Plumbers, painters and small repair shops need a portable flame for soldering pipe, brazing small joints and stripping paint where there is neither gas nor mains power. The product is a paraffin blowlamp: a fuel tank with a hand pump, a burner that vaporises its own fuel, and a handle. It is carried in one gloved hand or stood on the floor facing the work. It is used outdoors in wind and damp, knocked about in a tool bag, and often stored with fuel in it.

The user lights it from cold with a little spirit and a match, and must be able to put it out without tools. Parts that wear or clog must be replaceable with ordinary hand tools, without solder. Paraffin is poured from a common funnel.

| Need | Target or limit |
|---|---|
| Volume | 20,000 a year |
| Factory cost | 30 euros at most, tooling included |
| Length overall | 270 mm at most |
| Height, pump shut | 225 mm at most |
| Mass, empty | 1.2 kg at most |
| Heat output | 4 kW at least |
| Burning time per fill, pumping allowed | 30 minutes at least |
| Flame direction, lamp standing | 10 to 20 degrees upward |
| Cold to burning on its own vapour | 5 minutes at most |
| Hand force on the pump | 100 N at most |
| Strokes to working pressure, freshly filled | 60 at most |
| Tank | twice working pressure, no lasting deformation |
| Funnel spout to be accepted | 15 mm across |
| Gloved hand on the handle | 90 mm wide |
| Handle surface after 20 minutes | 50 °C at most |
| Downward push on the flame outlet | 30 N, no lasting bend |

---

**1. Flame and fill set the pressure and the tank**

I choose 2.8 bar and a 0.4 mm jet. With vapour at about 600 K, the jet passes 0.8 × 0.126 mm² × 0.38 MPa × 0.615/√(49 × 600) ≈ 0.14 g/s. At 43 kJ/g that is about 5.9 kW. Thirty minutes then takes about 250 g, or 310 mL.

The tank is about 90 mm across. Filled to 75 mm above the ground it holds π × 43.4² × 64 ≈ 380 mL, less 7 mL for the pump: 373 mL. About 25 mL of that lies below the mouth of the fuel pipe, so a fill lasts about 34 minutes. A 65 mm tank would need about 102 mm of fuel depth, instead of 64, for the 310 mL alone and would make the lamp about 238 mm high, over the limit.

About 130 mL stays as air. After 25 mL is burnt, pressure falls from 2.8 to 2.2 bar (3.8 × 130/155 − 1). With only 50 mL of air it would fall to 1.5 bar. A small tab under the filler marks the level.

**2. A thin tank that carries pressure**

Steel sheet is cheaper, but water in stored paraffin rusts it, and rust would block a 0.4 mm jet. I use 1 mm C260 brass, which draws deeply and solders well. Wall stress at 2.8 bar is 0.28 × 44/1 ≈ 12 MPa.

The bottom domes inward, so the lamp stands on its rim. Pressure acts on the dome's convex side, so buckling matters: 1.21 × 110,000 × (1/133)² × 0.2 ≈ 1.5 MPa, or 15 bar, with 0.2 allowed for imperfections. The seam carries 0.28 × 44/2 = 6.2 N/mm. Soft solder creeps, so the bottom's rim is rolled round the shell's flared foot; the hem carries the load and the solder seals.

**3. A pump the hand can push, clear of the burner**

The bore is 16.6 mm and the stroke 58 mm, which gives 12.6 mL. The check valve opens at about 0.7 bar above the tank, so the push is (0.28 + 0.07) × 216 mm² = 76 N plus the leather's friction.

About 2.1 mL remains under the piston at the end of the stroke. Slow pumping therefore stalls near 12.6/2.1 − 0.7 ≈ 5.3 bar, just under the 5.6 bar proof pressure. It also costs strokes: about 47 from nothing to 2.8 bar.

An upright pump at the same place would put its 18 mm knob 28 mm off the centreline, beside a burner of 21 mm radius, with no room for fingers. Leaning 29 degrees, the shut knob is 59 mm off.

**4. Boiling the fuel in its own flame**

Fuel rises through a dip tube, a gauze and a union into an 8 mm riser. One 6 × 1 mm tube loops round the flame and returns to the jet. A multi-turn coil would add heated length, but also cost and more places for coke.

A well in the crown, round the burner's foot, takes about 5 mL of spirit, worth 5 × 0.79 × 27 ≈ 107 kJ. A 16 mm slot under the shroud lets that flame reach the loop. The jet's tip stands in two side windows, where it draws air. The burner rises 16 degrees.

The hot tubes and jet seat are lead-free C260 and are brazed.

**5. Putting it out without a fuel valve**

A needle valve in the hot vapour path needs a gland and a fine seat. The 30 euro aim rules it out. An air screw in the filler cap releases tank pressure instead. The filler bush ends 2.3 mm below the crown's inner face, so the vent draws air from about 27 mm above the marked fuel level.

**6. Holding a hot nozzle and a cool handle**

With 30 N on the nozzle, the 6 mm tube that carries the jet seat would see 30 × 100/17 mm³ ≈ 180 MPa on its own, above the yield of annealed brass. A 13 × 2 mm steel strap therefore ties the nozzle to the handle bracket and to the tank's front. Steel strip costs less than cast brass arms and needs only blanking, piercing and bending.

The grip is painted beech, a poor conductor, 119 mm long. Between the lower arm and the strap nut under the upper arm, 102 mm is clear.

**7. Processes for 20,000 a year**

- Shell, bottom, nozzle and rear cap: drawn from C260 sheet. This asks for generous radii, and for the shell's holes to be pierced after drawing.
- Shroud, tab, bracket and strap: blanked, pierced, then rolled or bent. Each keeps one thickness.
- Bushes, union nut and cone, collar, jet and pump fittings: turned from C360 bar with stock drills and thread reliefs.
- Filler cap: hot-stamped CW617N with 3 degrees of draft, then turned.
- Barrel, riser, return and dip tubes: cut or bent from C260 tube.
- Pump rod: free-cutting steel, zinc coated.
- Leather cup: wet-formed. Cap washer: punched nitrile rubber. Valve packing: punched cork.
- Jet seat: turned C260. Air screw: headed C260 wire, then threaded. Springs: coiled 304 stainless wire. Grip: turned beech.
- Bought: fibre washer, gauze roll, M5 grip rod, screws, nuts and the M4 washer.

**8. Order of assembly**

1. Braze the bushes, level tab, front boss and dip tube into the open shell.
2. Roll on the bottom. Stress-relieve at 275 °C against season cracking, then solder the seam and bracket. Pressure-test.
3. Slide the union nut on the riser and braze on the cone. Braze the return tube, jet seat, rear cap, shroud and nozzle on a mandrel that aligns jet and nozzle. Screw in the jet.
4. Drop in the gauze and tighten the burner on its union.
5. Fit the strap, then grip, rod and dome nuts.
6. Solder collar and foot to the barrel, add the check valve, and screw the pump in on its fibre washer.
7. Build the plunger, oil the leather, insert it and screw on the pump cap.
8. Fit filler cap and air screw. Test under pressure and with a flame.

**9. Check against the brief**

| Target | Verdict |
|---|---|
| 20,000 a year | not shown; the processes suit it, but cycle times and capacity have to be worked out |
| 30 euros | not costed; served by the steel strip frame, single loop, bar-turned fittings and absence of a fuel valve |
| Length 270 mm | met, 244 |
| Height 225 mm | met, 200 |
| Mass 1.2 kg | met, 1.02 |
| 4 kW | to be tested; about 5.9 calculated |
| 30 minutes | to be tested; about 34 calculated |
| 10 to 20 degrees | met, 16 |
| Burning in 5 minutes | to be tested |
| Pump force 100 N | to be tested; 76 plus friction |
| 60 strokes | to be tested; about 47 calculated |
| Twice working pressure | to be tested at 5.6 bar |
| 15 mm spout | met, 17 mm bore |
| 90 mm hand | met, 102 mm |
| Handle 50 °C | to be tested |
| 30 N on the outlet | not shown; alone, the strap's slotted foot would see 30 × 54/5.7 mm³ ≈ 280 MPa, over the 235 of its steel. The share of burner and rear leg has to be worked out, or the strap thickened, before the test |

Jet, gauze, leather and valve all come out by unscrewing; the gauze also needs the strap removed. Wind, damp and knocks in a tool bag are still to be tested.

I accept these weak spots, except the first three, which must be cured:

- The model still has no safety valve, and that is a miss: fast pumping or heat on the tank can pass the 5.6 bar proof pressure. Before release the tank needs a relief valve, tested to stay shut at 2.8 bar and hold the pressure under 5.6, that blows clear of flame and hand. Its spring, a seat wide enough for a heated tank, a place above the fuel and the aim of its outlet have to be worked out.
- The tab only shows the level. A user who pours past it loses the air cushion. The filler must be changed so that it can't be overfilled, yet keeps the vent in air.
- Nothing shuts the jet. Stored with fuel, a lamp that tips over, or warms up with its air screw shut, can leak there. It needs a stopper, which isn't in the model yet.
- The tank holds only about 503 mL brim-full, so long jobs mean refilling.
- The loop has no cleaning plug. It must be heated and blown through with the jet out. If that fails, the whole burner can be changed at its union, without solder.

design.py (build123d, millimetres) builds the pieces and their assembly, and ends with product, the parts list, where each made piece names the folder of its shop programs. Its other words: bodies: what moves as one, the first standing still; joins: how the copies of a body hold; joints: a tree, each at 0 in the pose drawn; holds_by: the pair that keeps a setting, or hand, or load; stops: copies that meet at the end of a range; followers: pushed along until they touch; springs: their two ends; order: each copy with the way it comes from, and how far; show: about six seconds of the product at work; comes_out: pulls right out; yearly: how many are made in a year; spec: the ratings, loads, sizes and flows of such a product; turn: leaves its place by turning. Part 1 of 2:

FILE: design.py
"""Brass paraffin blowlamp of half a litre: tank, slanted air pump, vaporising burner, strip frame and wooden grip."""
from math import asin, cos, degrees, radians, sqrt, tan

from build123d import *


WORKING_BAR = 2.8
PLAY = 0.1  # on the diameter of a soldered socket or a slip fit
BREAK = 0.4  # chamfer on turned edges
FINE, COARSE = 1, {4: 0.7, 5: 0.8}  # pitch of the fittings; of M4 and M5
RELIEF, RELIEF_DEPTH = 2, 0.7  # thread reliefs, in pitches
TUBE_WALL = 1

# Tank
TANK_T, TANK_R, TANK_LEAN, SHOULDER_R = 1, 45.3, 1.2, 4.5
DOME_R, DOME_Z, RIM_R = 66, 44.5, 2
FLAT_SINK = 1.7  # flats pressed into the crown, on which the bushes seat all round
WELL_Z, WELL_FLOOR_R, WELL_LEAN, WELL_CORNER, WELL_HOLE = 97, 13.5, 30, 3, 16  # floor of the priming well
BEAD_AT, FLARE, FLARE_R, BEAD_LIP = 46.3, 30, 1, 2.7  # the bottom's rim is rolled tight round the flared foot of the wall
KNUCKLE_Z, BOTTOM_Z, BOTTOM_CORNER = 7, 14.5, 3  # inward dome
BUSH_LEAN, BUSH_TURN, BUSH_SINK = 29, 118, 5
BOSS_X, BOSS_Z = 44.3, 75
BOSS_HOLE, BOSS_D, BOSS_L, BOSS_NECK = 8, 11, 12, 2  # blind boss inside the wall
BOSS_M, BOSS_TAP, BOSS_DRILL = 4, 7.5, 9
DIP_D, DIP_DROP, DIP_R, DIP_BEND, DIP_RUN = 6, 10, 30, 28, 64.5  # dip tube, to just above the bottom

# Filler and air screw
FILLER_M, FILLER_TAP, FILLER_HOLE, FILLER_BUSH_D, FILLER_BUSH_H = 18, 10, 21, 25, 7.5  # the bush ends just under the crown, so that the air screw draws air
FILL_Z, TAB_EYE_AT, TAB_EYE = 75, 32, 4  # fuel wells up in the level tab's eye, plumb under the filler, when a quarter is left for air
TAB_T, TAB_W, TAB_LEG, TAB_R = 0.8, 7, 15, 1
SEAL_D, SEAL_BORE, SEAL_T = 22, 17, 1.5
SEAL_RECESS_D, SEAL_RECESS = 23.4, 1.2  # the cap lands on the bush and so squeezes the washer by a fifth
CAP_D, CAP_H, DRAFT = 26, 8.5, 3
CAP_SPIGOT = 7
WING_AT, WING_W, WING_T, WING_H, WING_ROOT = 6.4, 6.4, 4.6, 11, 2
VENT_M, VENT_TAP, VENT_SEAT, VENT_SEAT_D = 5, 7, -0.5, 2
VENT_Z, VENT_D = 2, 1.5  # side hole above the seat
VENT_MOUTH_D, VENT_MOUTH = 4, -4.5  # way in, under the seat
NEEDLE_D, NEEDLE_L, NEEDLE_TIP, NEEDLE_POINT = 3.4, 5, 1, 2
KEY_D, KEY_T, KEY_Z, KEY_TURN = 13, 2.6, 36, 65
VENT_OPEN = 4 * 360  # fully open: the point stands clear of the vent

# Pump; heights along its axis, from the crown
PUMP_M, PUMP_HOLE = 22, 24
GASKET_BORE, COLLAR_LAND, COLLAR_SPIGOT = 22.2, 1.2, 10  # the land centres the washer under the hexagon
PUMP_BUSH_D, PUMP_BUSH_H, GASKET_T = 26, 4, 1.5
COLLAR_AF, COLLAR_FACE, COLLAR_H, COLLAR_TURN = 24, 27, 5, 52
BARREL_D, BARREL_TOP = 19, 55.5
BORE, BARREL_L, BARREL_PITCH, BARREL_THREAD, LEAD_IN = 16.6, 98, 0.5, 6, 0.3  # drawn tube 19 x 1.2, which keeps 0.9 under the thread's root
LID_D, LID_H, LID_SKIRT_D, LID_SKIRT, KNURLS, KNURL_DEPTH = 21.8, 7.5, 21, 3, 64, 0.3
LID_T, LID_BORE, LID_RELIEF_D, LID_RELIEF, INLET_D, INLET_AT = 2.5, 6, 19.2, 1.5, 1.5, 6.5
KNOB_D, KNOB_T, KNOB_STEM, KNOB_H, KNOB_COVE = 18, 2, 10, 14, 2
KNOB_TAP, KNOB_DRILL = 8.5, 10
STROKE, ROD_D, ROD_M, ROD_TOP, PISTON_M, ROD_TAIL = 58, 5.8, 5, 7, 4, 18.5
BUFFER_D, BUFFER_WIRE, BUFFER_COILS, BUFFER_FREE, BUFFER_GIVE = 8, 0.8, 4, 11, 3  # cushions the out stroke until its sleeve meets the hub
SLEEVE_D, SLEEVE_L, SLEEVE_LIP, SLEEVE_HOLE = 9, 12, 1, 5.2  # keeps cap and piston far enough apart to guide the rod
CARRIER_D, CARRIER_T, CARRIER_HUB_D, CARRIER_HUB, CARRIER_BORE = BORE - 0.4, 3, 6, 7, 4.1
CUP_T, CUP_H, CUP_HEEL, CUP_LIP, CUP_CORNER, CUP_HOLE = 1.5, 7, CARRIER_D, BORE + 0.4, 3, 4.4  # the lip presses on the bore
CUP_SQUEEZE = 0.2  # under the washer

# Check valve
FOOT_PLUG, FOOT_FLANGE, FOOT_L = 4, 2, 14  # the room left under the piston stalls the pump at about 5 bar
PORT_D, RIM_D, RIM_H, LIFT = 4, 5, 1, 1  # a narrow raised seat
COVER_M, COVER_L, COVER_AF, COVER_TAP, OUTLET_D, OUTLET_AT = 10, 28, 13, 13.5, 3, 12
POCKET_D, POCKET, COVER_FLOOR, DRAIN_D = 5.5, 2, 2, 2
PACKING_D, PACKING_T, PACKING_SINK, PACKING_SQUEEZE = 7, 2, 1.5, 0.2  # squeezed so far by the tank's pressure
HOLDER_D, HOLDER_H, HOLDER_BORE, STEM_D = 8, 3.5, 6.5, 3.5
CHECK_D, CHECK_WIRE, CHECK_COILS, CHECK_FREE = 5, 0.4, 6, 11.5  # opens at about 0.7 bar

# Union
UNION_M, UNION_BASE_D, UNION_BASE, UNION_H, UNION_SPIGOT = 18, 20, 5, 15, 6
UNION_SEAT_D, UNION_BORE, DIP_SOCKET = 14, 5, 5
CONE_D, CONE_TIP_D, CONE_COLLAR, CONE_SOCKET, CONE_BORE = 16, 9, 3, 5, 4
NUT_AF, NUT_H, NUT_HOLE, NUT_TURN = 22, 13, 11.5, 46
NUT_FLANGE, NUT_THREAD = 2.5, 8.5
GAUZE_D, GAUZE_L, GAUZE_PORES = 4.8, 13, 1  # strains and steadies the fuel between dip tube and cone, and lifts out at the union

# Burner; lengths along its axis, from above the middle of the tank
BURNER_Z, BURNER_RISE = 154, 16
RISER_D, RISER_R, LEG_OFF = 8, 26, 15
RISER_WALL, RISER_END, RISER_SOCKET = 1.5, 40, 8
LOOP_AT, LOOP_R, LOOP_LEAN, LOOP_RUN = 51, 13, 55, 9  # the vaporising loop leans forward round the flame
RETURN_D, RETURN_R, RETURN_AT, RETURN_END = 6, 9, -4, 0.5
SEAT_D, SEAT_FRONT, SEAT_PIN_D, SEAT_PIN, SEAT_TAP, SEAT_DRILL = 11, 5.5, 5, 1.5, 6.3, 10.5
JET_AF, JET_HEAD, JET_NOSE_D, JET_NOSE = 6, 2.5, 4, 1.5
JET_M, JET_PITCH, JET_L, JET_BORE, JET_D, JET_LAND = 4.5, 0.5, 5.5, 2, 0.4, 1.5
SHROUD_D, SHROUD_T, CAPS_CORNER, REAR_AT, REAR_L = 40, 0.8, 2.4, -9, 7
REAR_NOTCH_D, REAR_NOTCH_AT, PRIMING_W, PRIMING_AT = 9, -3.2, 16, 36  # ways in for riser and priming flame
WINDOW_AT, WINDOW_L, WINDOW_W, WINDOW_R = 14.5, 15, 13, 1.5
KEYHOLES, KEYHOLE_TURN, KEYHOLE_AT, KEYHOLE_D, KEYHOLE_L, KEYHOLE_W = 8, 30, 53, 7, 14, 4
NOZZLE_AT, NOZZLE_SHOULDER, NOZZLE_SLOPE, NOZZLE_NECK, NOZZLE_END = 75, 81.5, 22, 92.5, 103.5
NOZZLE_CONE_D, NOZZLE_NECK_D, NOZZLE_D, NOZZLE_MOUTH = 26.5, 21, 19.5, 16.5

# Frame
STRIP_T, BRACKET_W, STRAP_W, BEND_R, STRAP_R = 2, 15, 13, 2, 5
ARM_Z, SCREW_AT, M5_HOLE, M4_HOLE = 7.5, 20, 5.5, 4.5
STRAP_GAP = 0.5  # air between strap and burner, for the bends' scatter and against the heat
STRAP_SET = 2  # slot in the strap's front foot, for the bends' scatter
HOLLOW_RUN = 4  # the bracket is hollowed to the tank's wall, and runs out flat toward its bends
STRAP_KNEE, KNEE_R, STRAP_BACK, STRAP_FRONT, STRAP_END_Z, EYE_D = 30, 1.6, -11, 89, 65, 31
GRIP_X, GRIP_Z, GRIP_LEAN, GRIP_L = -100, 71.5, 33, 119
GRIP_BELLY, GRIP_WAIST, GRIP_WAIST_AT, GRIP_SWELL, GRIP_SWELL_AT, GRIP_END = 27, 21, 33, 27.5, 52, 24
RECESS_D, RECESS, NOTCH_W = 17, 5, 15.4
GRIP_BORE, GRIP_ROD = 6, 125

# Bought: ISO 7089 washer (outside, bore, thickness)
WASHER_M4 = (9, 4.3, 0.8)

# Places that follow from the sizes
CAPS_R = (SHROUD_D + PLAY) / 2 + SHROUD_T
ARM_AT = GRIP_L / 2 - RECESS
COLLAR_AT = PUMP_BUSH_H + GASKET_T
LID_AT = BARREL_TOP + LID_T - LID_H
ROD_L = LID_T + STROKE - BUFFER_GIVE + SLEEVE_L
ROD_AT = BARREL_TOP + LID_T - ROD_L
ROD_NECK = SLEEVE_LIP + BUFFER_GIVE
CARRIER_AT = ROD_AT - ROD_NECK - CARRIER_HUB - CARRIER_T
BUFFER_L = BUFFER_GIVE + CARRIER_HUB
PISTON_NUT_AT = CARRIER_AT - CUP_T + CUP_SQUEEZE - WASHER_M4[2]
FOOT_AT = BARREL_TOP - BARREL_L
PACKING_AT = FOOT_AT - FOOT_L - RIM_H + PACKING_SQUEEZE - PACKING_T
HOLDER_AT = PACKING_AT + PACKING_SINK - HOLDER_H
COVER_AT = FOOT_AT - FOOT_FLANGE - COVER_L
CHECK_AT = COVER_AT + COVER_FLOOR
CHECK_L = HOLDER_AT - CHECK_AT
DIP_Z = WELL_Z - UNION_SPIGOT + DIP_SOCKET
CONE_H = (CONE_D - CONE_TIP_D) / 2 + CONE_COLLAR
CONE_Z = WELL_Z + UNION_H - (UNION_SEAT_D - CONE_TIP_D) / 2
RISER_Z = CONE_Z + CONE_H - CONE_SOCKET
LOOP_TURN = 2 * degrees(asin(LOOP_R / LEG_OFF))  # from leg to leg, about the burner's axis
SHROUD_SEAT = sqrt(PLAY * (CAPS_CORNER - SHROUD_T))  # the shroud's ends bottom in the corners of rear cap and nozzle
SHROUD_AT = REAR_AT + CAPS_CORNER - SHROUD_SEAT
SHROUD_END = NOZZLE_SHOULDER - CAPS_CORNER * tan(radians(45 - NOZZLE_SLOPE / 2)) + SHROUD_SEAT
SEAT_L = SEAT_FRONT - REAR_AT - SHROUD_T
NEEDLE_AT = VENT_SEAT - (VENT_M - COARSE[VENT_M] - VENT_SEAT_D) / 2 / tan(radians(59)) - NEEDLE_POINT * (VENT_SEAT_D - NEEDLE_TIP) / (NEEDLE_D - NEEDLE_TIP)

PUMP, FILLER = (Pos(0, 0, DOME_Z) * Rot(Z=turn) * Rot(Y=BUSH_LEAN) * Pos(0, 0, DOME_R) for turn in (-BUSH_TURN, BUSH_TURN))
CAP = FILLER * Pos(0, 0, FILLER_BUSH_H)
BURNER = Pos(0, 0, BURNER_Z) * Rot(Y=90 - BURNER_RISE)  # z toward the nozzle, x downward
GRIP = Pos(GRIP_X, 0, GRIP_Z) * Rot(Y=GRIP_LEAN)  # z up the grip, x toward the tank
BOSS = Pos(BOSS_X, 0, BOSS_Z) * Rot(Y=90)
BEAD = Vector(BEAD_AT, 1.5 * TANK_T)  # middle of the hem, in (r, z)
UP_FLARE, OFF_FLARE = (Vector(0, 1).rotate(Axis.Z, angle) for angle in (FLARE, FLARE - 90))
UP_WALL = Vector(0, 1).rotate(Axis.Z, TANK_LEAN)
ON_END = (Align.CENTER, Align.CENTER, Align.MIN)


def at(frame, z, x=0):
    return (frame * Pos(x, 0, z)).position


def way(frame, x=0, y=0, z=1):
    return (frame * Pos(x, y, z)).position - frame.position


def side(point):
    return Vector(point.X, point.Z)


def wall_r(z):
    return TANK_R - z * tan(radians(TANK_LEAN))


def crossing(a, along_a, b, along_b):
    return a + along_a * ((b - a).cross(along_b).Z / along_a.cross(along_b).Z)


def step(d, z0, z1, mode=Mode.ADD):
    with Locations((0, 0, min(z0, z1))):
        Cylinder(d / 2, abs(z1 - z0), align=ON_END, mode=mode)


def bore(d, z0, z1):
    step(d, z0, z1, Mode.SUBTRACT)


def drilled(d, z0, z1):
    """A blind hole from z0, full to z1, that ends in the drill's point."""
    bore(d, z0, z1)
    with Locations(Pos(0, 0, z1) * Rot(X=180 * (z1 < z0))):
        Cone(d / 2, 0, d / 2 / tan(radians(59)), align=ON_END, mode=Mode.SUBTRACT)


def rims(piece, *circles):
    """The round edges given by (diameter, height)."""
    edges = piece.edges().filter_by(GeomType.CIRCLE)
    return [e for e in edges for d, z in circles if abs(e.radius - d / 2) < 1e-3 and (e.arc_center - (0, 0, z)).length < 1e-3]


def spigot(piece, m, pitch, shoulder, tip):
    """An outside thread with its relief and lead-in."""
    start = shoulder + RELIEF * pitch * (1 if tip > shoulder else -1)
    step(m - 2 * RELIEF_DEPTH * pitch, shoulder, start)
    step(m, start, tip)
    chamfer(rims(piece, (m, tip)), RELIEF_DEPTH * pitch)


def hexagon(af, z0, z1, face=None):
    """Spanner flats, their corners turned off at 30 degrees down to the face's diameter."""
    r, corner = (face or af - 0.2) / 2, af / sqrt(3) + 0.1
    drop = (corner - r) * tan(radians(30))
    with BuildPart() as flats:
        with BuildSketch(Plane.XY.offset(z0)):
            RegularPolygon(af / 2, 6, major_radius=False)
        extrude(amount=z1 - z0)
        with BuildSketch(Plane.XZ):
            Polygon((0, z0), (r, z0), (corner, z0 + drop), (corner, z1 - drop), (r, z1), (0, z1), align=None)
        revolve(axis=Axis.Z, mode=Mode.INTERSECT)
    add(flats.part)


def drawn(line, thickness):
    """A round pressing: its wall lies to the right of a line of (r, z)."""
    with BuildPart() as pressing:
        with BuildSketch(Plane.XZ):
            make_face(line.wire().offset_2d(thickness, side=Side.RIGHT).edges())
        revolve(axis=Axis.Z)
    return pressing.part


def make_ring(outside, inside, height):
    with BuildPart() as ring:
        step(outside, 0, height)
        bore(inside, 0, height)
    return ring.part


def make_tube(d, path, wall=TUBE_WALL):
    with BuildPart() as tube:
        with BuildSketch(Plane(path @ 0, z_dir=path % 0)):
            Circle(d / 2)
            Circle(d / 2 - wall, mode=Mode.SUBTRACT)
        sweep(path=path)
    return tube.part


def shell_line():
    """The outside of the shell, from the middle of the well to the tip of the flare."""
    crown = Edge.make_circle(DOME_R).moved(Pos(0, DOME_Z))
    rim, shoulder = (
        max(crown.find_intersection_points(Axis((r, z), (tan(radians(lean)), 1))), key=lambda p: p.Y)
        for r, z, lean in ((WELL_FLOOR_R, WELL_Z, WELL_LEAN), (TANK_R, 0, -TANK_LEAN))
    )
    floor, tip = Vector(WELL_FLOOR_R, WELL_Z), BEAD + OFF_FLARE * TANK_T / 2
    knee = crossing(tip, UP_FLARE, shoulder, UP_WALL)
    with BuildLine() as line:
        Polyline((0, WELL_Z), floor, rim)
        RadiusArc(rim, shoulder, DOME_R)
        Polyline(shoulder, knee, tip)
        for corner, radius in ((floor, WELL_CORNER), (rim, RIM_R), (shoulder, SHOULDER_R), (knee, FLARE_R)):
            fillet(line.vertices().sort_by_distance(corner)[0], radius)
    return line.wire()


def shell_body(depth):
    """All that lies within the shell's outside (depth 0), or within its inside."""
    wire = shell_line().offset_2d(depth, side=Side.RIGHT, closed=False) if depth else shell_line()
    top, tip = sorted((wire @ 0, wire @ 1), key=lambda p: p.X)
    mouth = BEAD - OFF_FLARE * TANK_T / 2
    with BuildPart() as body:
        with BuildSketch(Plane.XZ):
            with BuildLine():
                add(wire)
                Polyline(top, (0, mouth.Y), *[mouth] * (not depth), tip)
            make_face()
        revolve(axis=Axis.Z)
        for place in (PUMP, FILLER):
            split(bisect_by=Plane(place).offset(-FLAT_SINK - depth), keep=Keep.BOTTOM)
    return body.part


def shell_form():
    return shell_body(0) - shell_body(TANK_T)


def make_shell():
    with BuildPart() as shell:
        add(shell_form())
        bore(WELL_HOLE, WELL_Z - TANK_T, WELL_Z)
        for place, d in ((PUMP, PUMP_HOLE), (FILLER, FILLER_HOLE), (BOSS, BOSS_HOLE)):
            with Locations(place):
                Cylinder(d / 2, 2 * BUSH_SINK, mode=Mode.SUBTRACT)
    return shell.part


def make_bottom(closed=True):
    """Laps the inside of the wall and is hemmed round its flare; until then the rim stands upright."""
    knuckle, under = Vector(wall_r(KNUCKLE_Z) - TANK_T - PLAY, KNUCKLE_Z), BEAD - OFF_FLARE * TANK_T / 2
    knee = crossing(under, UP_FLARE, knuckle, UP_WALL)
    with BuildLine() as dome:
        TangentArc((0, BOTTOM_Z), knuckle, tangent=(1, 0))
        Polyline(knuckle, knee, under)
        for corner, radius in ((knuckle, BOTTOM_CORNER), (knee, FLARE_R + TANK_T)):
            fillet(dome.vertices().sort_by_distance(corner)[0], radius)
    with BuildPart() as bottom:
        add(drawn(dome, TANK_T))
        with BuildSketch(Plane.XZ):
            with BuildLine():
                hem = CenterArc(BEAD, TANK_T, 180 + FLARE, 180 if closed else 180 - FLARE)
                Line(hem @ 1, hem @ 1 + (hem % 1) * (BEAD_LIP if closed else BEAD_LIP + radians(FLARE) * TANK_T))
            trace(line_width=TANK_T)
        revolve(axis=Axis.Z)
    return bottom.part


def bush_blank(hole, d, height):
    with BuildPart() as bush:
        step(d, -FLAT_SINK, height)
        step(hole - PLAY, -BUSH_SINK, -FLAT_SINK)
        chamfer(rims(bush, (d, height), (hole - PLAY, -BUSH_SINK)), BREAK / 2)
    return bush.part


def make_pump_bush():
    with BuildPart() as bush:
        add(bush_blank(PUMP_HOLE, PUMP_BUSH_D, PUMP_BUSH_H))
        bore(PUMP_M, -BUSH_SINK, PUMP_BUSH_H)
    return bush.part


def make_filler_bush():
    with BuildPart() as bush:
        add(bush_blank(FILLER_HOLE, FILLER_BUSH_D, FILLER_BUSH_H))
        bore(FILLER_M - FINE, -BUSH_SINK, FILLER_BUSH_H)
        bore(FILLER_M, FILLER_BUSH_H - FILLER_TAP, FILLER_BUSH_H)
        bore(SEAL_RECESS_D, FILLER_BUSH_H - SEAL_RECESS, FILLER_BUSH_H)
    return bush.part


def tab_corners():
    """The middle of the strip, in (r, z), from the top of its leg on the tank's wall to the tip of its shelf."""
    z = FILL_Z - TAB_T / 2
    knee = Vector(sqrt((wall_r(z) - TANK_T) ** 2 - (TAB_W / 2) ** 2) - TAB_T / 2, z)
    return [knee + UP_WALL * TAB_LEG, knee, Vector(TAB_EYE_AT - TAB_W / 2, z)]


def make_level_tab():
    with BuildPart() as tab:
        add(strip(tab_corners(), [TAB_R], TAB_W, TAB_T))
        with Locations((TAB_EYE_AT, 0, FILL_Z)):
            Hole(TAB_EYE / 2, TAB_T)
    return tab.part


def make_burner_bush():
    with BuildPart() as bush:
        step(WELL_HOLE - PLAY, -UNION_SPIGOT, 0)
        step(UNION_BASE_D, 0, UNION_BASE)
        spigot(bush, UNION_M, FINE, UNION_BASE, UNION_H)
        bore(DIP_D + PLAY, -UNION_SPIGOT, DIP_SOCKET - UNION_SPIGOT)
        with Locations((0, 0, UNION_H)):
            CounterSinkHole(UNION_BORE / 2, UNION_SEAT_D / 2, counter_sink_angle=90)
        chamfer(rims(bush, (UNION_BASE_D, UNION_BASE), (WELL_HOLE - PLAY, -UNION_SPIGOT)), BREAK)
    return bush.part


def make_strap_boss():
    with BuildPart() as boss:
        step(BOSS_D, -BOSS_L, -BOSS_NECK)
        step(BOSS_HOLE - PLAY, -BOSS_NECK, 0)
        drilled(BOSS_M - COARSE[BOSS_M], 0, -BOSS_DRILL)
        bore(BOSS_M, 0, -BOSS_TAP)
        chamfer(rims(boss, (BOSS_D, -BOSS_L)), BREAK)
    return boss.part


def dip_path():
    lead = DIP_R * tan(radians(DIP_BEND / 2))
    knee = Vector(0, 0, -DIP_DROP - lead)
    with BuildLine() as path:
        FilletPolyline((0, 0, 0), knee, knee - way(Rot(Y=-DIP_BEND)) * (lead + DIP_RUN), radius=DIP_R)
    return path.wire()


def make_dip_tube():
    return make_tube(DIP_D, dip_path())


def cap_forging():
    with BuildPart() as cap:
        with BuildSketch():
            Circle(CAP_D / 2)
        extrude(amount=CAP_H, taper=DRAFT)
        fillet(cap.edges().sort_by(Axis.Z)[-1], 1)
        with BuildPart(mode=Mode.PRIVATE) as wing:
            with BuildSketch(Plane.XZ):
                Trapezoid(WING_W, WING_H, 90 - DRAFT, align=(Align.CENTER, Align.MIN))
            extrude(amount=WING_T, both=True)
            with BuildSketch(Plane.YZ):
                Trapezoid(WING_T, WING_H, 90 - DRAFT, align=(Align.CENTER, Align.MIN))
            extrude(amount=WING_W, both=True, mode=Mode.INTERSECT)
            fillet(wing.edges().group_by(Axis.Z)[-1].filter_by(Axis.Y), 0.42 * WING_W)
            fillet(wing.edges().filter_by(lambda e: e.center().Z > 0 and abs(e.center().Y) > 1), 1.2)
        with Locations((0, 0, CAP_H)), PolarLocations(WING_AT, 2):
            add(wing.part)
        crown = cap.faces().filter_by(Plane.XY).sort_by(Axis.Z)[1]
        fillet(crown.inner_wires().edges(), WING_ROOT)
    return cap.part

def make_filler_cap():
    top = CAP_H + WING_ROOT
    with BuildPart() as cap:
        add(cap_forging())
        spigot(cap, FILLER_M, FINE, 0, -CAP_SPIGOT)
        drilled(VENT_MOUTH_D, -CAP_SPIGOT, VENT_MOUTH)
        bore(VENT_SEAT_D, -CAP_SPIGOT, top)
        drilled(VENT_M - COARSE[VENT_M], top, VENT_SEAT)
        bore(VENT_M, CAP_H - VENT_TAP, top)
        with Locations(Pos(0, 0, VENT_Z) * Rot(Y=90)):
            bore(VENT_D, 0, CAP_D)
    return cap.part


def make_cap_washer():
    return make_ring(SEAL_D, SEAL_BORE, SEAL_T)

def make_air_screw():
    with BuildPart() as screw:
        with Locations((0, 0, KEY_Z)):
            Sphere(KEY_D / 2)
            Box(KEY_D, KEY_T, KEY_D, mode=Mode.INTERSECT)
        step(VENT_M, NEEDLE_L, KEY_Z - sqrt(KEY_D**2 - VENT_M**2) / 2)
        step(NEEDLE_D, NEEDLE_POINT, NEEDLE_L)
        Cone(NEEDLE_TIP / 2, NEEDLE_D / 2, NEEDLE_POINT, align=ON_END)
    return screw.part


def make_collar():
    with BuildPart() as collar:
        hexagon(COLLAR_AF, 0, COLLAR_H, COLLAR_FACE)
        step(PUMP_M, -COLLAR_LAND, 0)
        spigot(collar, PUMP_M, FINE, -COLLAR_LAND, -COLLAR_SPIGOT)
        bore(BARREL_D + PLAY, -COLLAR_SPIGOT, COLLAR_H)
    return collar.part


def make_collar_washer():
    """Bought: hard red fibre washer for M22, which the collar clamps on the bush with about 7 Nm."""
    return make_ring(PUMP_BUSH_D, GASKET_BORE, GASKET_T)


def make_barrel():
    with BuildPart() as barrel:
        add(make_ring(BARREL_D, BORE, BARREL_L))
        chamfer(rims(barrel, (BARREL_D, BARREL_L), (BORE, BARREL_L)), LEAD_IN)
    return barrel.part


def make_barrel_foot():
    with BuildPart() as foot:
        step(BORE - PLAY, 0, FOOT_PLUG)
        step(BARREL_D, -FOOT_FLANGE, 0)
        spigot(foot, COVER_M, FINE, -FOOT_FLANGE, -FOOT_L)
        with Locations((0, 0, -FOOT_L - RIM_H)):
            Cone(RIM_D / 2, RIM_D / 2 + RIM_H, RIM_H, align=ON_END)
        chamfer(rims(foot, (BORE - PLAY, FOOT_PLUG)), BREAK)
        bore(PORT_D, -FOOT_L - RIM_H, FOOT_PLUG)
    return foot.part


def make_valve_cover():
    with BuildPart() as cover:
        hexagon(COVER_AF, 0, COVER_L)
        bore(COVER_M, COVER_L - COVER_TAP, COVER_L)
        bore(COVER_M - FINE, COVER_FLOOR + POCKET, COVER_L)
        bore(POCKET_D, COVER_FLOOR, COVER_L)
        bore(DRAIN_D, 0, COVER_L)
        with Locations(Pos(0, 0, OUTLET_AT) * Rot(X=-90)):
            bore(OUTLET_D, 0, COVER_AF)
    return cover.part


def make_valve_holder():
    with BuildPart() as holder:
        step(HOLDER_D, 0, HOLDER_H)
        step(STEM_D, LIFT - CHECK_L, 0)
        bore(HOLDER_BORE, HOLDER_H - PACKING_SINK, HOLDER_H)
        chamfer(rims(holder, (STEM_D, LIFT - CHECK_L)), BREAK)
    return holder.part


def make_valve_packing():
    with BuildPart() as packing:
        step(PACKING_D, 0, PACKING_T)
    return packing.part


def make_valve_spring():
    return make_ring(CHECK_D, CHECK_D - 2 * CHECK_WIRE, CHECK_L)


def make_buffer_spring():
    return make_ring(BUFFER_D, BUFFER_D - 2 * BUFFER_WIRE, BUFFER_L)


def make_buffer_sleeve():
    with BuildPart() as sleeve:
        step(SLEEVE_D, -SLEEVE_LIP, SLEEVE_L)
        chamfer(rims(sleeve, (SLEEVE_D, SLEEVE_L)), BREAK)
        bore(SLEEVE_HOLE, -SLEEVE_LIP, 0)
        bore(LID_BORE, 0, SLEEVE_L)
    return sleeve.part


def make_pump_rod():
    end = -ROD_NECK - ROD_TAIL
    with BuildPart() as rod:
        step(PISTON_M, end, -ROD_NECK)
        step(ROD_M, -ROD_NECK, 0)
        step(ROD_D, 0, ROD_L)
        spigot(rod, ROD_M, COARSE[ROD_M], ROD_L, ROD_L + ROD_TOP)
        chamfer(rims(rod, (PISTON_M, end)), BREAK)
    return rod.part


def make_piston_carrier():
    with BuildPart() as carrier:
        step(CARRIER_D, 0, CARRIER_T)
        step(CARRIER_HUB_D, CARRIER_T, CARRIER_T + CARRIER_HUB)
        bore(CARRIER_BORE, 0, CARRIER_T + CARRIER_HUB)
        chamfer(rims(carrier, (CARRIER_D, 0), (CARRIER_D, CARRIER_T)), BREAK)
    return carrier.part


def cup_form():
    with BuildLine() as line:
        FilletPolyline((0, 0), (CUP_HEEL / 2, 0), (CUP_LIP / 2, -CUP_H), radius=CUP_CORNER)
    return drawn(line, CUP_T)


def make_leather_cup():
    with BuildPart() as cup:
        add(cup_form())
        bore(CUP_HOLE, -CUP_T, 0)
    return cup.part


def make_pump_cap():
    depth = LID_H - LID_T
    with BuildPart() as cap:
        step(LID_SKIRT_D, 0, LID_SKIRT)
        step(LID_D, LID_SKIRT, LID_H)
        chamfer(rims(cap, (LID_D, LID_H)), 2 * BREAK)
        with BuildSketch(Plane.XY.offset(LID_SKIRT)), PolarLocations(LID_D / 2, KNURLS):
            Rectangle(KNURL_DEPTH * sqrt(2), KNURL_DEPTH * sqrt(2), rotation=45)
        extrude(amount=LID_H, mode=Mode.SUBTRACT)
        bore(BARREL_D, 0, depth)
        bore(LID_RELIEF_D, depth - LID_RELIEF, depth)
        bore(LID_BORE, depth, LID_H)
        with Locations((-INLET_AT, 0, LID_H)):
            Hole(INLET_D / 2, LID_T)
    return cap.part


def make_knob():
    with BuildPart() as knob:
        step(KNOB_STEM, 0, KNOB_H)
        step(KNOB_D, KNOB_H - KNOB_T, KNOB_H)
        fillet(rims(knob, (KNOB_STEM, KNOB_H - KNOB_T)), KNOB_COVE)
        fillet(rims(knob, (KNOB_D, KNOB_H - KNOB_T), (KNOB_D, KNOB_H)), 0.6)
        drilled(ROD_M - COARSE[ROD_M], 0, KNOB_DRILL)
        bore(ROD_M, 0, KNOB_TAP)
    return knob.part


def make_union_cone():
    with BuildPart() as cone:
        Cone(CONE_TIP_D / 2, CONE_D / 2, CONE_H - CONE_COLLAR, align=ON_END)
        step(CONE_D, CONE_H - CONE_COLLAR, CONE_H)
        bore(CONE_BORE, 0, CONE_H)
        bore(RISER_D + PLAY, CONE_H - CONE_SOCKET, CONE_H)
    return cone.part


def make_union_nut():
    with BuildPart() as nut:
        hexagon(NUT_AF, NUT_FLANGE - NUT_H, NUT_FLANGE)
        bore(NUT_HOLE, 0, NUT_FLANGE)
        bore(UNION_M - FINE, NUT_FLANGE - NUT_H, 0)
        bore(UNION_M, NUT_FLANGE - NUT_H, NUT_FLANGE - NUT_H + NUT_THREAD)
    return nut.part


def make_gauze():
    return make_ring(GAUZE_D, GAUZE_PORES, GAUZE_L)


def riser_path():
    knee = Vector(0, 0, BURNER_Z - LEG_OFF / cos(radians(BURNER_RISE)))
    with BuildLine() as path:
        FilletPolyline(*[p - (0, 0, RISER_Z) for p in (Vector(0, 0, RISER_Z), knee, at(BURNER, RISER_END, LEG_OFF))], radius=RISER_R)
    return path.wire()


def make_riser():
    path = riser_path()
    with BuildPart() as riser:
        add(make_tube(RISER_D, path, RISER_WALL))
        with Locations(Plane(path @ 1, z_dir=path % 1)):
            drilled(RETURN_D + PLAY, 0, -RISER_SOCKET)
    return riser.part


def return_path():
    """Forward from the riser, round the flame, back along the shroud and in to the jet seat."""
    back, lean = Rot(Z=LOOP_TURN), way(Rot(Z=LOOP_TURN / 2) * Rot(Y=-LOOP_LEAN))
    knees = Vector(LEG_OFF, 0, LOOP_AT), at(back, LOOP_AT, LEG_OFF)
    start, end = (knee + lean * (RETURN_R * tan(radians(LOOP_LEAN / 2)) + LOOP_RUN) for knee in knees)
    with BuildLine() as path:
        FilletPolyline((LEG_OFF, 0, RISER_END - RISER_SOCKET), knees[0], start, radius=RETURN_R)
        TangentArc(start, end, tangent=lean)
        FilletPolyline(end, knees[1], at(back, RETURN_AT, LEG_OFF), at(back, RETURN_AT, RETURN_END), radius=RETURN_R)
    return path.wire()


def make_return_tube():
    return make_tube(RETURN_D, return_path())


def make_jet_seat():
    with BuildPart() as seat:
        step(SEAT_D, -SEAT_L, 0)
        step(SEAT_PIN_D - PLAY, -SEAT_L - SEAT_PIN, -SEAT_L)
        chamfer(rims(seat, (SEAT_D, 0)), BREAK)
        drilled(JET_M - JET_PITCH, 0, -SEAT_DRILL)
        bore(JET_M, 0, -SEAT_TAP)
        with Locations(Pos(0, 0, RETURN_AT - SEAT_FRONT) * Rot(Y=90)):
            drilled(RETURN_D + PLAY, SEAT_D, RETURN_END)
    return seat.part


def make_jet():
    tip = JET_HEAD + JET_NOSE
    with BuildPart() as jet:
        hexagon(JET_AF, 0, JET_HEAD)
        step(JET_NOSE_D, JET_HEAD, tip)
        spigot(jet, JET_M, JET_PITCH, 0, -JET_L)
        chamfer(rims(jet, (JET_NOSE_D, tip)), BREAK)
        drilled(JET_BORE, -JET_L, tip - JET_LAND)
        bore(JET_D, 0, tip)
    return jet.part


def rear_cap_form():
    with BuildLine() as line:
        FilletPolyline((CAPS_R, REAR_AT + REAR_L), (CAPS_R, REAR_AT), (0, REAR_AT), radius=CAPS_CORNER)
    return drawn(line, SHROUD_T)


def make_rear_cap():
    with BuildPart() as cap:
        add(rear_cap_form())
        bore(SEAT_PIN_D, REAR_AT, 0)
        with Locations(Pos(0, 0, REAR_NOTCH_AT) * Rot(Y=90)):
            bore(REAR_NOTCH_D, 0, SHROUD_D)
    return cap.part


def make_shroud():
    """Pierced flat and rolled; the seam lies underneath, behind the strap."""
    with BuildPart() as shroud:
        step(SHROUD_D, SHROUD_AT, SHROUD_END)
        bore(SHROUD_D - 2 * SHROUD_T, SHROUD_AT, SHROUD_END)
        with BuildSketch(Plane.XZ):
            with Locations((0, WINDOW_AT)):
                RectangleRounded(WINDOW_W, WINDOW_L, WINDOW_R)
        extrude(amount=SHROUD_D, both=True, mode=Mode.SUBTRACT)
        with BuildSketch(Plane.YZ):
            SlotCenterPoint((0, SHROUD_AT), (0, PRIMING_AT), PRIMING_W)
        extrude(amount=SHROUD_D, mode=Mode.SUBTRACT)
        with BuildSketch(*[Plane.XZ.rotated((0, 0, 360 * k / KEYHOLES - KEYHOLE_TURN)) for k in range(KEYHOLES)]):
            with Locations((0, KEYHOLE_AT)):
                Circle(KEYHOLE_D / 2)
            with Locations((0, KEYHOLE_AT + KEYHOLE_L / 2)):
                SlotCenterToCenter(KEYHOLE_L, KEYHOLE_W, rotation=90)
        extrude(amount=SHROUD_D, mode=Mode.SUBTRACT)
    return shroud.part


NOZZLE_CONE = Vector(NOZZLE_CONE_D / 2, NOZZLE_SHOULDER + (CAPS_R - NOZZLE_CONE_D / 2) * tan(radians(NOZZLE_SLOPE))), Vector(NOZZLE_NECK_D / 2, NOZZLE_NECK)
EYE_HOLE = NOZZLE_NECK_D + (NOZZLE_CONE_D - NOZZLE_NECK_D) * (NOZZLE_NECK - STRAP_FRONT) / (NOZZLE_NECK - NOZZLE_CONE[0].Y)


def nozzle_form():
    with BuildLine() as line:
        FilletPolyline((0, NOZZLE_END), (NOZZLE_D / 2, NOZZLE_END), *NOZZLE_CONE[::-1], (CAPS_R, NOZZLE_SHOULDER), (CAPS_R, NOZZLE_AT), radius=(1.6, 10, 4, CAPS_CORNER))
    return drawn(line, SHROUD_T)


def make_nozzle():
    with BuildPart() as nozzle:
        add(nozzle_form())
        bore(NOZZLE_MOUTH, NOZZLE_AT, NOZZLE_END)
    return nozzle.part


def bracket_corners():
    """The middle of the strip, seen from the side, from the upper arm's tip to the lower arm's."""
    upper, lower = (side(at(GRIP, s * (ARM_AT + STRIP_T / 2), -BRACKET_W / 2)) for s in (1, -1))
    arm, foot = side(way(GRIP, 1, 0, 0)), Vector(-wall_r(ARM_Z) - STRIP_T / 2, ARM_Z)
    return [upper, crossing(upper, arm, foot, Vector(tan(radians(TANK_LEAN)), 1)), foot, crossing(lower, arm, foot, Vector(1, 0)), lower]


def strap_corners():
    """The middle of the strip, seen from the side, from the upper arm to the front screw."""
    on_arm, off, front = ARM_AT + 1.5 * STRIP_T, CAPS_R + STRAP_GAP + STRIP_T / 2, STRAP_FRONT + STRIP_T / 2
    points = [at(GRIP, on_arm, SCREW_AT - STRAP_W / 2), at(GRIP, on_arm, STRAP_KNEE), at(BURNER, STRAP_BACK, -off), at(BURNER, front, -off), at(BURNER, front, off)]
    end = Vector(BOSS_X + STRIP_T / 2, STRAP_END_Z)
    return [*map(side, points), crossing(side(points[-1]), side(way(BURNER)), end, Vector(0, 1)), end]


BRACKET_RADII, STRAP_RADII = (BEND_R, BEND_R, STRAP_R), (KNEE_R, *[STRAP_R] * 4)


def strip(corners, radii, width, thickness=STRIP_T):
    """Bent strip with round ends."""
    with BuildPart() as bent:
        with BuildLine() as line:
            FilletPolyline(*[(p.X, 0, p.Y) for p in corners], radius=[r + thickness / 2 for r in radii])
        path = line.wire()
        with BuildSketch(Plane(path @ 0, x_dir=(0, 1, 0), z_dir=path % 0)):
            Rectangle(width, thickness)
        sweep(path=path)
        tips = [e for e in bent.edges() if min((side(e.center()) - p).length for p in (corners[0], corners[-1])) < 1e-3]
        fillet(tips, width / 2 - 0.5)
    return bent.part


def bracket_form():
    """The bent strip, hollowed where it lies on the tank."""
    _, top, foot, *_ = bracket_corners()
    wall = Plane((foot.X, 0, foot.Y), x_dir=(0, 1, 0), z_dir=(top.X - foot.X, 0, top.Y - foot.Y))
    low, high = HOLLOW_RUN, (top - foot).length - HOLLOW_RUN
    with BuildPart() as bracket:
        add(strip(bracket_corners(), BRACKET_RADII, BRACKET_W))
        with BuildSketch(wall.offset(low)):
            Rectangle(2 * BRACKET_W, 2 * STRIP_T)
        extrude(amount=high - low, mode=Mode.SUBTRACT)
        for z, hollow in ((low, 0), (low + HOLLOW_RUN, 1), (high - HOLLOW_RUN, 1), (high, 0)):
            sag, r = hollow * BRACKET_W**2 / 8 / wall_r(foot.Y + z), STRIP_T / 2
            with BuildSketch(wall.offset(z)):
                with BuildLine():
                    faces = [SagittaArc((-BRACKET_W / 2, y - sag), (BRACKET_W / 2, y - sag), sag) if hollow else Line((-BRACKET_W / 2, y), (BRACKET_W / 2, y)) for y in (-r, r)]
                    Line(faces[0] @ 0, faces[1] @ 0)
                    Line(faces[0] @ 1, faces[1] @ 1)
                make_face()
        loft(ruled=True)
    return bracket.part


def make_handle_bracket():
    with BuildPart() as bracket:
        add(bracket_form())
        with Locations(GRIP), Locations((0, 0, ARM_AT), (SCREW_AT, 0, ARM_AT), (0, 0, -ARM_AT)):
            Cylinder(M5_HOLE / 2, 3 * STRIP_T, mode=Mode.SUBTRACT)
    return bracket.part


EYE_FLAT = CAPS_R + STRAP_GAP - STRAP_R


def make_burner_strap():
    with BuildPart() as strap:
        add(strip(strap_corners(), STRAP_RADII, STRAP_W))
        with BuildSketch(Plane(BURNER).offset(STRAP_FRONT)):
            with BuildLine():
                arc = ThreePointArc((-EYE_FLAT, STRAP_W / 2), (0, EYE_D / 2), (EYE_FLAT, STRAP_W / 2))
                Line(arc @ 0, arc @ 1)
            make_face()
            mirror(about=Plane.XZ)
        extrude(amount=STRIP_T)
        for place, d in ((BURNER * Pos(0, 0, STRAP_FRONT), EYE_HOLE), (GRIP * Pos(SCREW_AT, 0, ARM_AT + STRIP_T), M5_HOLE)):
            with Locations(place):
                Cylinder(d / 2, 2.2 * STRIP_T, mode=Mode.SUBTRACT)
        with BuildSketch(Plane(BOSS)):
            SlotCenterToCenter(STRAP_SET, M4_HOLE)
        extrude(amount=STRIP_T, mode=Mode.SUBTRACT)
    return strap.part


def make_grip():
    belly, waist, swell = Vector(GRIP_BELLY / 2, 0), Vector(GRIP_WAIST / 2, GRIP_WAIST_AT), Vector(GRIP_SWELL / 2, GRIP_SWELL_AT)
    with BuildPart() as grip:
        with BuildSketch(Plane.XZ):
            with BuildLine():
                below, above = waist + (belly - waist) * 0.35, waist + (swell - waist) * 0.65
                TangentArc(belly, below, tangent=(0, 1))
                TangentArc(waist, below, tangent=(0, -1))
                neck = TangentArc(waist, above, tangent=(0, 1))
                TangentArc(above, (GRIP_END / 2, GRIP_L / 2), tangent=neck % 1)
                Polyline((GRIP_END / 2, GRIP_L / 2), (0, GRIP_L / 2), (0, 0), belly)
            make_face()
        revolve(axis=Axis.Z)
        with Locations((0, 0, GRIP_L / 2)):
            CounterBoreHole(GRIP_BORE / 2, RECESS_D / 2, RECESS)
            Box(GRIP_SWELL, NOTCH_W, RECESS, align=(Align.MIN, Align.CENTER, Align.MAX), mode=Mode.SUBTRACT)
        mirror(about=Plane.XY)
    return grip.part


def make_screw(m, length, head_d, head_h, slot):
    """Bought: slotted mushroom head screw."""
    with BuildPart() as screw:
        with BuildSketch(Plane.XZ):
            with BuildLine():
                Polyline((0, head_h), (0, -length), (m / 2, -length), (m / 2, 0), (head_d / 2, 0), (head_d / 2, BREAK))
                TangentArc((0, head_h), (head_d / 2, BREAK), tangent=(1, 0))
            make_face()
        revolve(axis=Axis.Z)
        chamfer(rims(screw, (m, -length)), 0.12 * m)
        with BuildSketch(Plane.XY.offset(head_h)):
            Rectangle(slot, head_d + 1, rotation=30)
        extrude(amount=-head_h / 2, mode=Mode.SUBTRACT)
    return screw.part


def make_grip_rod():
    """Bought: M5 threaded rod."""
    with BuildPart() as rod:
        step(5, -GRIP_ROD, 0)
    return rod.part


def make_piston_nut():
    """Bought: ISO 10511 M4, self-locking, since leather settles."""
    with BuildPart() as nut:
        hexagon(7, 0, 3.5)
        step(6.6, 3.5, 5)
        bore(PISTON_M, 0, 5)
    return nut.part

def make_cap_nut():
    """Bought: DIN 917 M5."""
    with BuildPart() as nut:
        step(7.5, 4, 7)
        fillet(rims(nut, (7.5, 7)), 2.5)
        hexagon(8, 0, 4)
        bore(5, 0, 5.2)
    return nut.part


def make_dome_nut():
    """Bought: DIN 1587 M5."""
    with BuildPart() as nut:
        step(7.5, 4, 10)
        fillet(rims(nut, (7.5, 10)), 3.7)
        hexagon(8, 0, 4)
        bore(5, 0, 7.5)
    return nut.part


if __name__ == "__main__":
    assembly = Compound(children=[
        Location() * make_shell(),  # Shell-1
        Location() * make_bottom(),  # Bottom-1
        Pos(0, 0, WELL_Z) * make_burner_bush(),  # Burner bush-1
        PUMP * make_pump_bush(),  # Pump bush-1

        FILLER * make_filler_bush(),  # Filler bush-1
        Rot(Z=BUSH_TURN) * make_level_tab(),  # Level tab-1
        BOSS * make_strap_boss(),  # Strap boss-1
        Pos(0, 0, DIP_Z) * make_dip_tube(),  # Dip tube-1
        CAP * make_filler_cap(),  # Filler cap-1
        CAP * Pos(0, 0, -SEAL_T) * make_cap_washer(),  # Cap washer-1
        CAP * Pos(0, 0, NEEDLE_AT) * Rot(Z=KEY_TURN) * make_air_screw(),  # Air screw-1
        PUMP * Pos(0, 0, PUMP_BUSH_H) * make_collar_washer(),  # Collar washer-1
        PUMP * Pos(0, 0, COLLAR_AT) * Rot(Z=COLLAR_TURN) * make_collar(),  # Collar-1
        PUMP * Pos(0, 0, FOOT_AT) * make_barrel(),  # Barrel-1
        PUMP * Pos(0, 0, FOOT_AT) * make_barrel_foot(),  # Barrel foot-1
        PUMP * Pos(0, 0, PACKING_AT) * make_valve_packing(),  # Valve packing-1
        PUMP * Pos(0, 0, HOLDER_AT) * make_valve_holder(),  # Valve holder-1
        PUMP * Pos(0, 0, CHECK_AT) * make_valve_spring(),  # Valve spring-1
        PUMP * Pos(0, 0, COVER_AT) * make_valve_cover(),  # Valve cover-1
        PUMP * Pos(0, 0, LID_AT) * make_pump_cap(),  # Pump cap-1
        PUMP * Pos(0, 0, ROD_AT) * make_pump_rod(),  # Pump rod-1
        PUMP * Pos(0, 0, ROD_AT + ROD_L) * make_knob(),  # Knob-1
        PUMP * Pos(0, 0, ROD_AT) * make_buffer_sleeve(),  # Buffer sleeve-1
        PUMP * Pos(0, 0, CARRIER_AT + CARRIER_T) * make_buffer_spring(),  # Buffer spring-1
        PUMP * Pos(0, 0, CARRIER_AT) * make_piston_carrier(),  # Piston carrier-1
        PUMP * Pos(0, 0, CARRIER_AT) * make_leather_cup(),  # Leather cup-1
        PUMP * Pos(0, 0, PISTON_NUT_AT) * make_ring(*WASHER_M4),  # Piston washer-1
        PUMP * Pos(0, 0, PISTON_NUT_AT) * Rot(X=180) * make_piston_nut(),  # Piston nut-1
        Pos(0, 0, DIP_Z) * make_gauze(),  # Gauze-1
        Pos(0, 0, CONE_Z) * make_union_cone(),  # Union cone-1
        Pos(0, 0, CONE_Z + CONE_H) * Rot(Z=NUT_TURN) * make_union_nut(),  # Union nut-1
        Pos(0, 0, RISER_Z) * make_riser(),  # Riser-1
        BURNER * make_return_tube(),  # Return tube-1
        BURNER * Pos(0, 0, SEAT_FRONT) * Rot(Z=LOOP_TURN) * make_jet_seat(),  # Jet seat-1
        BURNER * Pos(0, 0, SEAT_FRONT) * make_jet(),  # Jet-1
        BURNER * make_rear_cap(),  # Rear cap-1
        BURNER * make_shroud(),  # Shroud-1
        BURNER * make_nozzle(),  # Nozzle-1
        Location() * make_handle_bracket(),  # Handle bracket-1
        Location() * make_burner_strap(),  # Burner strap-1
        GRIP * make_grip(),  # Grip-1
        GRIP * Pos(0, 0, GRIP_ROD / 2) * make_grip_rod(),  # Grip rod-1
        GRIP * Pos(0, 0, ARM_AT + STRIP_T) * make_dome_nut(),  # Dome nut-1
        GRIP * Rot(X=180) * Pos(0, 0, ARM_AT + STRIP_T) * make_dome_nut(),  # Dome nut-2
        GRIP * Pos(SCREW_AT, 0, ARM_AT + 2 * STRIP_T) * make_screw(5, 8, 10, 2.5, 1.2),  # Strap screw-1
        GRIP * Pos(SCREW_AT, 0, ARM_AT) * Rot(X=180) * make_cap_nut(),  # Strap nut-1
        BOSS * Pos(0, 0, STRIP_T) * make_screw(BOSS_M, 8, 8, 2, 1),  # Front screw-1
    ])


def made(name, material, *threads, finish="brass", **more):
    """threads: (male, diameter, pitch, from, to) along the piece's z."""
    listed = [{"male": male, "d": d, "pitch": pitch, "from": [0, 0, a], "to": [0, 0, b]} for male, d, pitch, a, b in threads]
    return {name: {"folder": name.lower().replace(" ", "_"), "material": material, "finish": finish, **({"threads": listed} if threads else {}), **more}}


def put(name, direction, travel):
    return {"put": [name if name[0] == "@" else name + "-1"], "from": direction, "travel": travel}


def slotted(m, grams):
    return {"bought": f"slotted mushroom head screw M{m}x8", "material": BAR, "finish": "brass", "grams": grams, "threads": [{"male": True, "d": m, "pitch": COARSE[m], "from": [0, 0, 0], "to": [0, 0, -8]}]}


def first(name):
    return {"put": [name + "-1"]}


BAR, SHEET = "brass C360", "brass C260"
UP, OUT, AHEAD, TOP, ALONG = Vector(0, 0, 1), way(PUMP), way(BURNER), way(FILLER), way(GRIP)
BELOW = way(BURNER, 1, 0, 0)

product = {
    "name": "Paraffin blowlamp",
    "yearly": 20000,
    "pieces": {
        **made("Shell", SHEET),
        **made("Bottom", SHEET, set=True),
        **made("Burner bush", BAR, (True, UNION_M, FINE, UNION_H, UNION_BASE + RELIEF)),
        **made("Pump bush", BAR, (False, PUMP_M, FINE, PUMP_BUSH_H, -BUSH_SINK)),
        **made("Filler bush", BAR, (False, FILLER_M, FINE, FILLER_BUSH_H - SEAL_RECESS, FILLER_BUSH_H - FILLER_TAP)),
        **made("Level tab", SHEET),
        **made("Strap boss", BAR),
        **made("Dip tube", SHEET),
        **made("Filler cap", "brass CW617N", (True, FILLER_M, FINE, -CAP_SPIGOT, -RELIEF), (False, VENT_M, COARSE[VENT_M], CAP_H, CAP_H - VENT_TAP)),
        **made("Cap washer", "rubber NBR", finish="black rubber"),
        **made("Air screw", SHEET, (True, VENT_M, COARSE[VENT_M], NEEDLE_L, KEY_Z - KEY_D / 2 - 1)),
        **made("Collar", BAR, (True, PUMP_M, FINE, -COLLAR_SPIGOT, -COLLAR_LAND - RELIEF)),
        **made("Barrel", SHEET, (True, BARREL_D, BARREL_PITCH, BARREL_L, BARREL_L - BARREL_THREAD)),
        **made("Barrel foot", BAR, (True, COVER_M, FINE, -FOOT_L, -FOOT_FLANGE - RELIEF)),
        **made("Valve packing", "cork", finish="cork"),
        **made("Valve holder", BAR),
        **made("Valve spring", "stainless steel 304", finish="stainless steel"),
        **made("Valve cover", BAR, (False, COVER_M, FINE, COVER_L, COVER_L - COVER_TAP)),
        **made("Pump cap", BAR, (False, BARREL_D, BARREL_PITCH, 0, LID_H - LID_T - LID_RELIEF)),
        **made("Pump rod", "free-cutting steel 11SMnPb30", (True, ROD_M, COARSE[ROD_M], ROD_L + ROD_TOP, ROD_L + RELIEF * COARSE[ROD_M]), finish="zinc steel"),
        **made("Knob", BAR, (False, ROD_M, COARSE[ROD_M], 0, KNOB_TAP)),
        **made("Buffer sleeve", BAR),
        **made("Buffer spring", "stainless steel 304", finish="stainless steel"),
        **made("Piston carrier", BAR),
        **made("Leather cup", "leather", finish="leather"),
        **made("Union cone", BAR),
        **made("Union nut", BAR, (False, UNION_M, FINE, NUT_FLANGE - NUT_H, NUT_FLANGE - NUT_H + NUT_THREAD)),
        **made("Riser", SHEET),
        **made("Return tube", SHEET),
        **made("Jet seat", SHEET, (False, JET_M, JET_PITCH, 0, -SEAT_TAP)),
        **made("Jet", BAR, (True, JET_M, JET_PITCH, -JET_L, -RELIEF * JET_PITCH)),
        **made("Rear cap", SHEET),
        **made("Shroud", SHEET),
        **made("Nozzle", SHEET),
        **made("Handle bracket", "mild steel S235", finish="#4a3f38 paint"),
        **made("Burner strap", "mild steel S235", finish="blackened steel"),
        **made("Grip", "beech", finish="black paint"),
        "Collar washer": {"bought": f"fibre sealing washer {PUMP_M} x {PUMP_BUSH_D} x {GASKET_T}", "material": "vulcanised fibre", "finish": "#8e3222 plastic", "grams": 0.3},
        "Gauze": {"bought": f"brass gauze roll, 80 mesh, {GAUZE_D} x {GAUZE_L}", "material": SHEET, "finish": "brass", "grams": 1},
        "Piston washer": {"bought": "ISO7089 M4"},
        "Piston nut": {"bought": "ISO10511 M4"},
        "Grip rod": {"bought": f"ROD M5x{GRIP_ROD}"},
        "Dome nut": {"bought": "DIN1587 M5", "finish": "brass"},
        "Strap screw": slotted(5, 2.2),
        "Strap nut": {"bought": "low cap nut DIN 917 M5", "material": BAR, "finish": "brass", "grams": 2, "threads": [{"male": False, "d": 5, "pitch": COARSE[5], "from": [0, 0, 0], "to": [0, 0, 5.2]}]},
        "Front screw": slotted(BOSS_M, 1.3),
    },
    "bodies": {
        "tank": ["Shell-1"],
        "lid": ["Pump cap-1"],
        "plunger": ["Pump rod-1", "Knob-1", "Piston carrier-1", "Leather cup-1", "Piston washer-1", "Piston nut-1"],
        "buffer": ["Buffer sleeve-1"],
        "valve": ["Valve holder-1", "Valve packing-1"],
        "cap": ["Filler cap-1", "Cap washer-1"],
        "needle": ["Air screw-1"],
    },
    # "solder" is a torch braze on bushes, tab, boss and dip tube (silver; it softens crown and upper wall), and on the burner (Ag 212,
    # melting over 800 C), which a mandrel screwed into the jet seat holds in line with the nozzle. It is soft solder on pump,
    # bracket and bottom, whose rolled hem bears the pressure; the seamed tank is first stress-relieved at 275 C.
    "joins": [
        *[[name + "-1", "Shell-1", "solder"] for name in ("Bottom", "Burner bush", "Pump bush", "Filler bush", "Level tab", "Strap boss", "Handle bracket")],
        *[[a + "-1", b + "-1", "solder"] for a, b in (
            ("Dip tube", "Burner bush"), ("Collar", "Barrel"), ("Barrel foot", "Barrel"), ("Union cone", "Riser"), ("Return tube", "Riser"),
            ("Jet seat", "Return tube"), ("Rear cap", "Jet seat"), ("Shroud", "Rear cap"), ("Nozzle", "Shroud"))],
        ["Valve packing-1", "Valve holder-1", "press"],
    ],
    "joints": [
        {"name": "pump cap", "type": "screw", "on": "tank", "moves": "lid", "at": at(PUMP, BARREL_TOP), "axis": OUT, "pitch": BARREL_PITCH, "range": [0, 360 * BARREL_THREAD / BARREL_PITCH], "comes_out": True},
        # the plunger comes out with the pump cap; it is guided by the barrel too, and is free to turn
        {"name": "pump", "type": "slide", "on": "lid", "moves": "plunger", "at": at(PUMP, BARREL_TOP), "axis": OUT, "range": [0, STROKE], "holds_by": ["Leather cup-1", "Barrel-1"]},
        {"name": "buffer", "type": "slide", "on": "plunger", "moves": "buffer", "at": at(PUMP, ROD_AT), "axis": OUT, "range": [-BUFFER_GIVE, 0]},
        {"name": "check valve", "type": "slide", "on": "tank", "moves": "valve", "at": at(PUMP, HOLDER_AT), "axis": -OUT, "range": [0, LIFT]},
        {"name": "filler", "type": "screw", "on": "tank", "moves": "cap", "at": CAP.position, "axis": TOP, "pitch": FINE, "range": [0, 360 * (CAP_SPIGOT + 1)], "comes_out": True},
        {"name": "air screw", "type": "screw", "on": "cap", "moves": "needle", "at": CAP.position, "axis": TOP, "pitch": COARSE[VENT_M], "range": [0, 360 * 9], "comes_out": True},
    ],
    "stops": [
        {"joint": "pump cap", "at": 0, "between": ["Pump cap-1", "Barrel-1"]},
        {"joint": "pump", "at": 0, "between": ["Knob-1", "Pump cap-1"]},
        {"joint": "buffer", "at": -BUFFER_GIVE, "between": ["Buffer sleeve-1", "Piston carrier-1"]},
        {"joint": "buffer", "at": 0, "between": ["Buffer sleeve-1", "Pump rod-1"]},
        {"joint": "check valve", "at": 0, "between": ["Valve packing-1", "Barrel foot-1"]},
        {"joint": "check valve", "at": LIFT, "between": ["Valve holder-1", "Valve cover-1"]},
        {"joint": "filler", "at": 0, "between": ["Filler cap-1", "Filler bush-1"]},
        {"joint": "air screw", "at": 0, "between": ["Air screw-1", "Filler cap-1"]},
    ],
    "followers": [{"joint": "buffer", "between": ["Buffer sleeve-1", "Pump cap-1"], "toward": 1}],
    "springs": [
        {"copy": "Valve spring-1", "from": ["tank", at(PUMP, CHECK_AT)], "to": ["valve", at(PUMP, HOLDER_AT)]},
        {"copy": "Buffer spring-1", "from": ["plunger", at(PUMP, CARRIER_AT + CARRIER_T)], "to": ["buffer", at(PUMP, ROD_AT - SLEEVE_LIP)]},
    ],
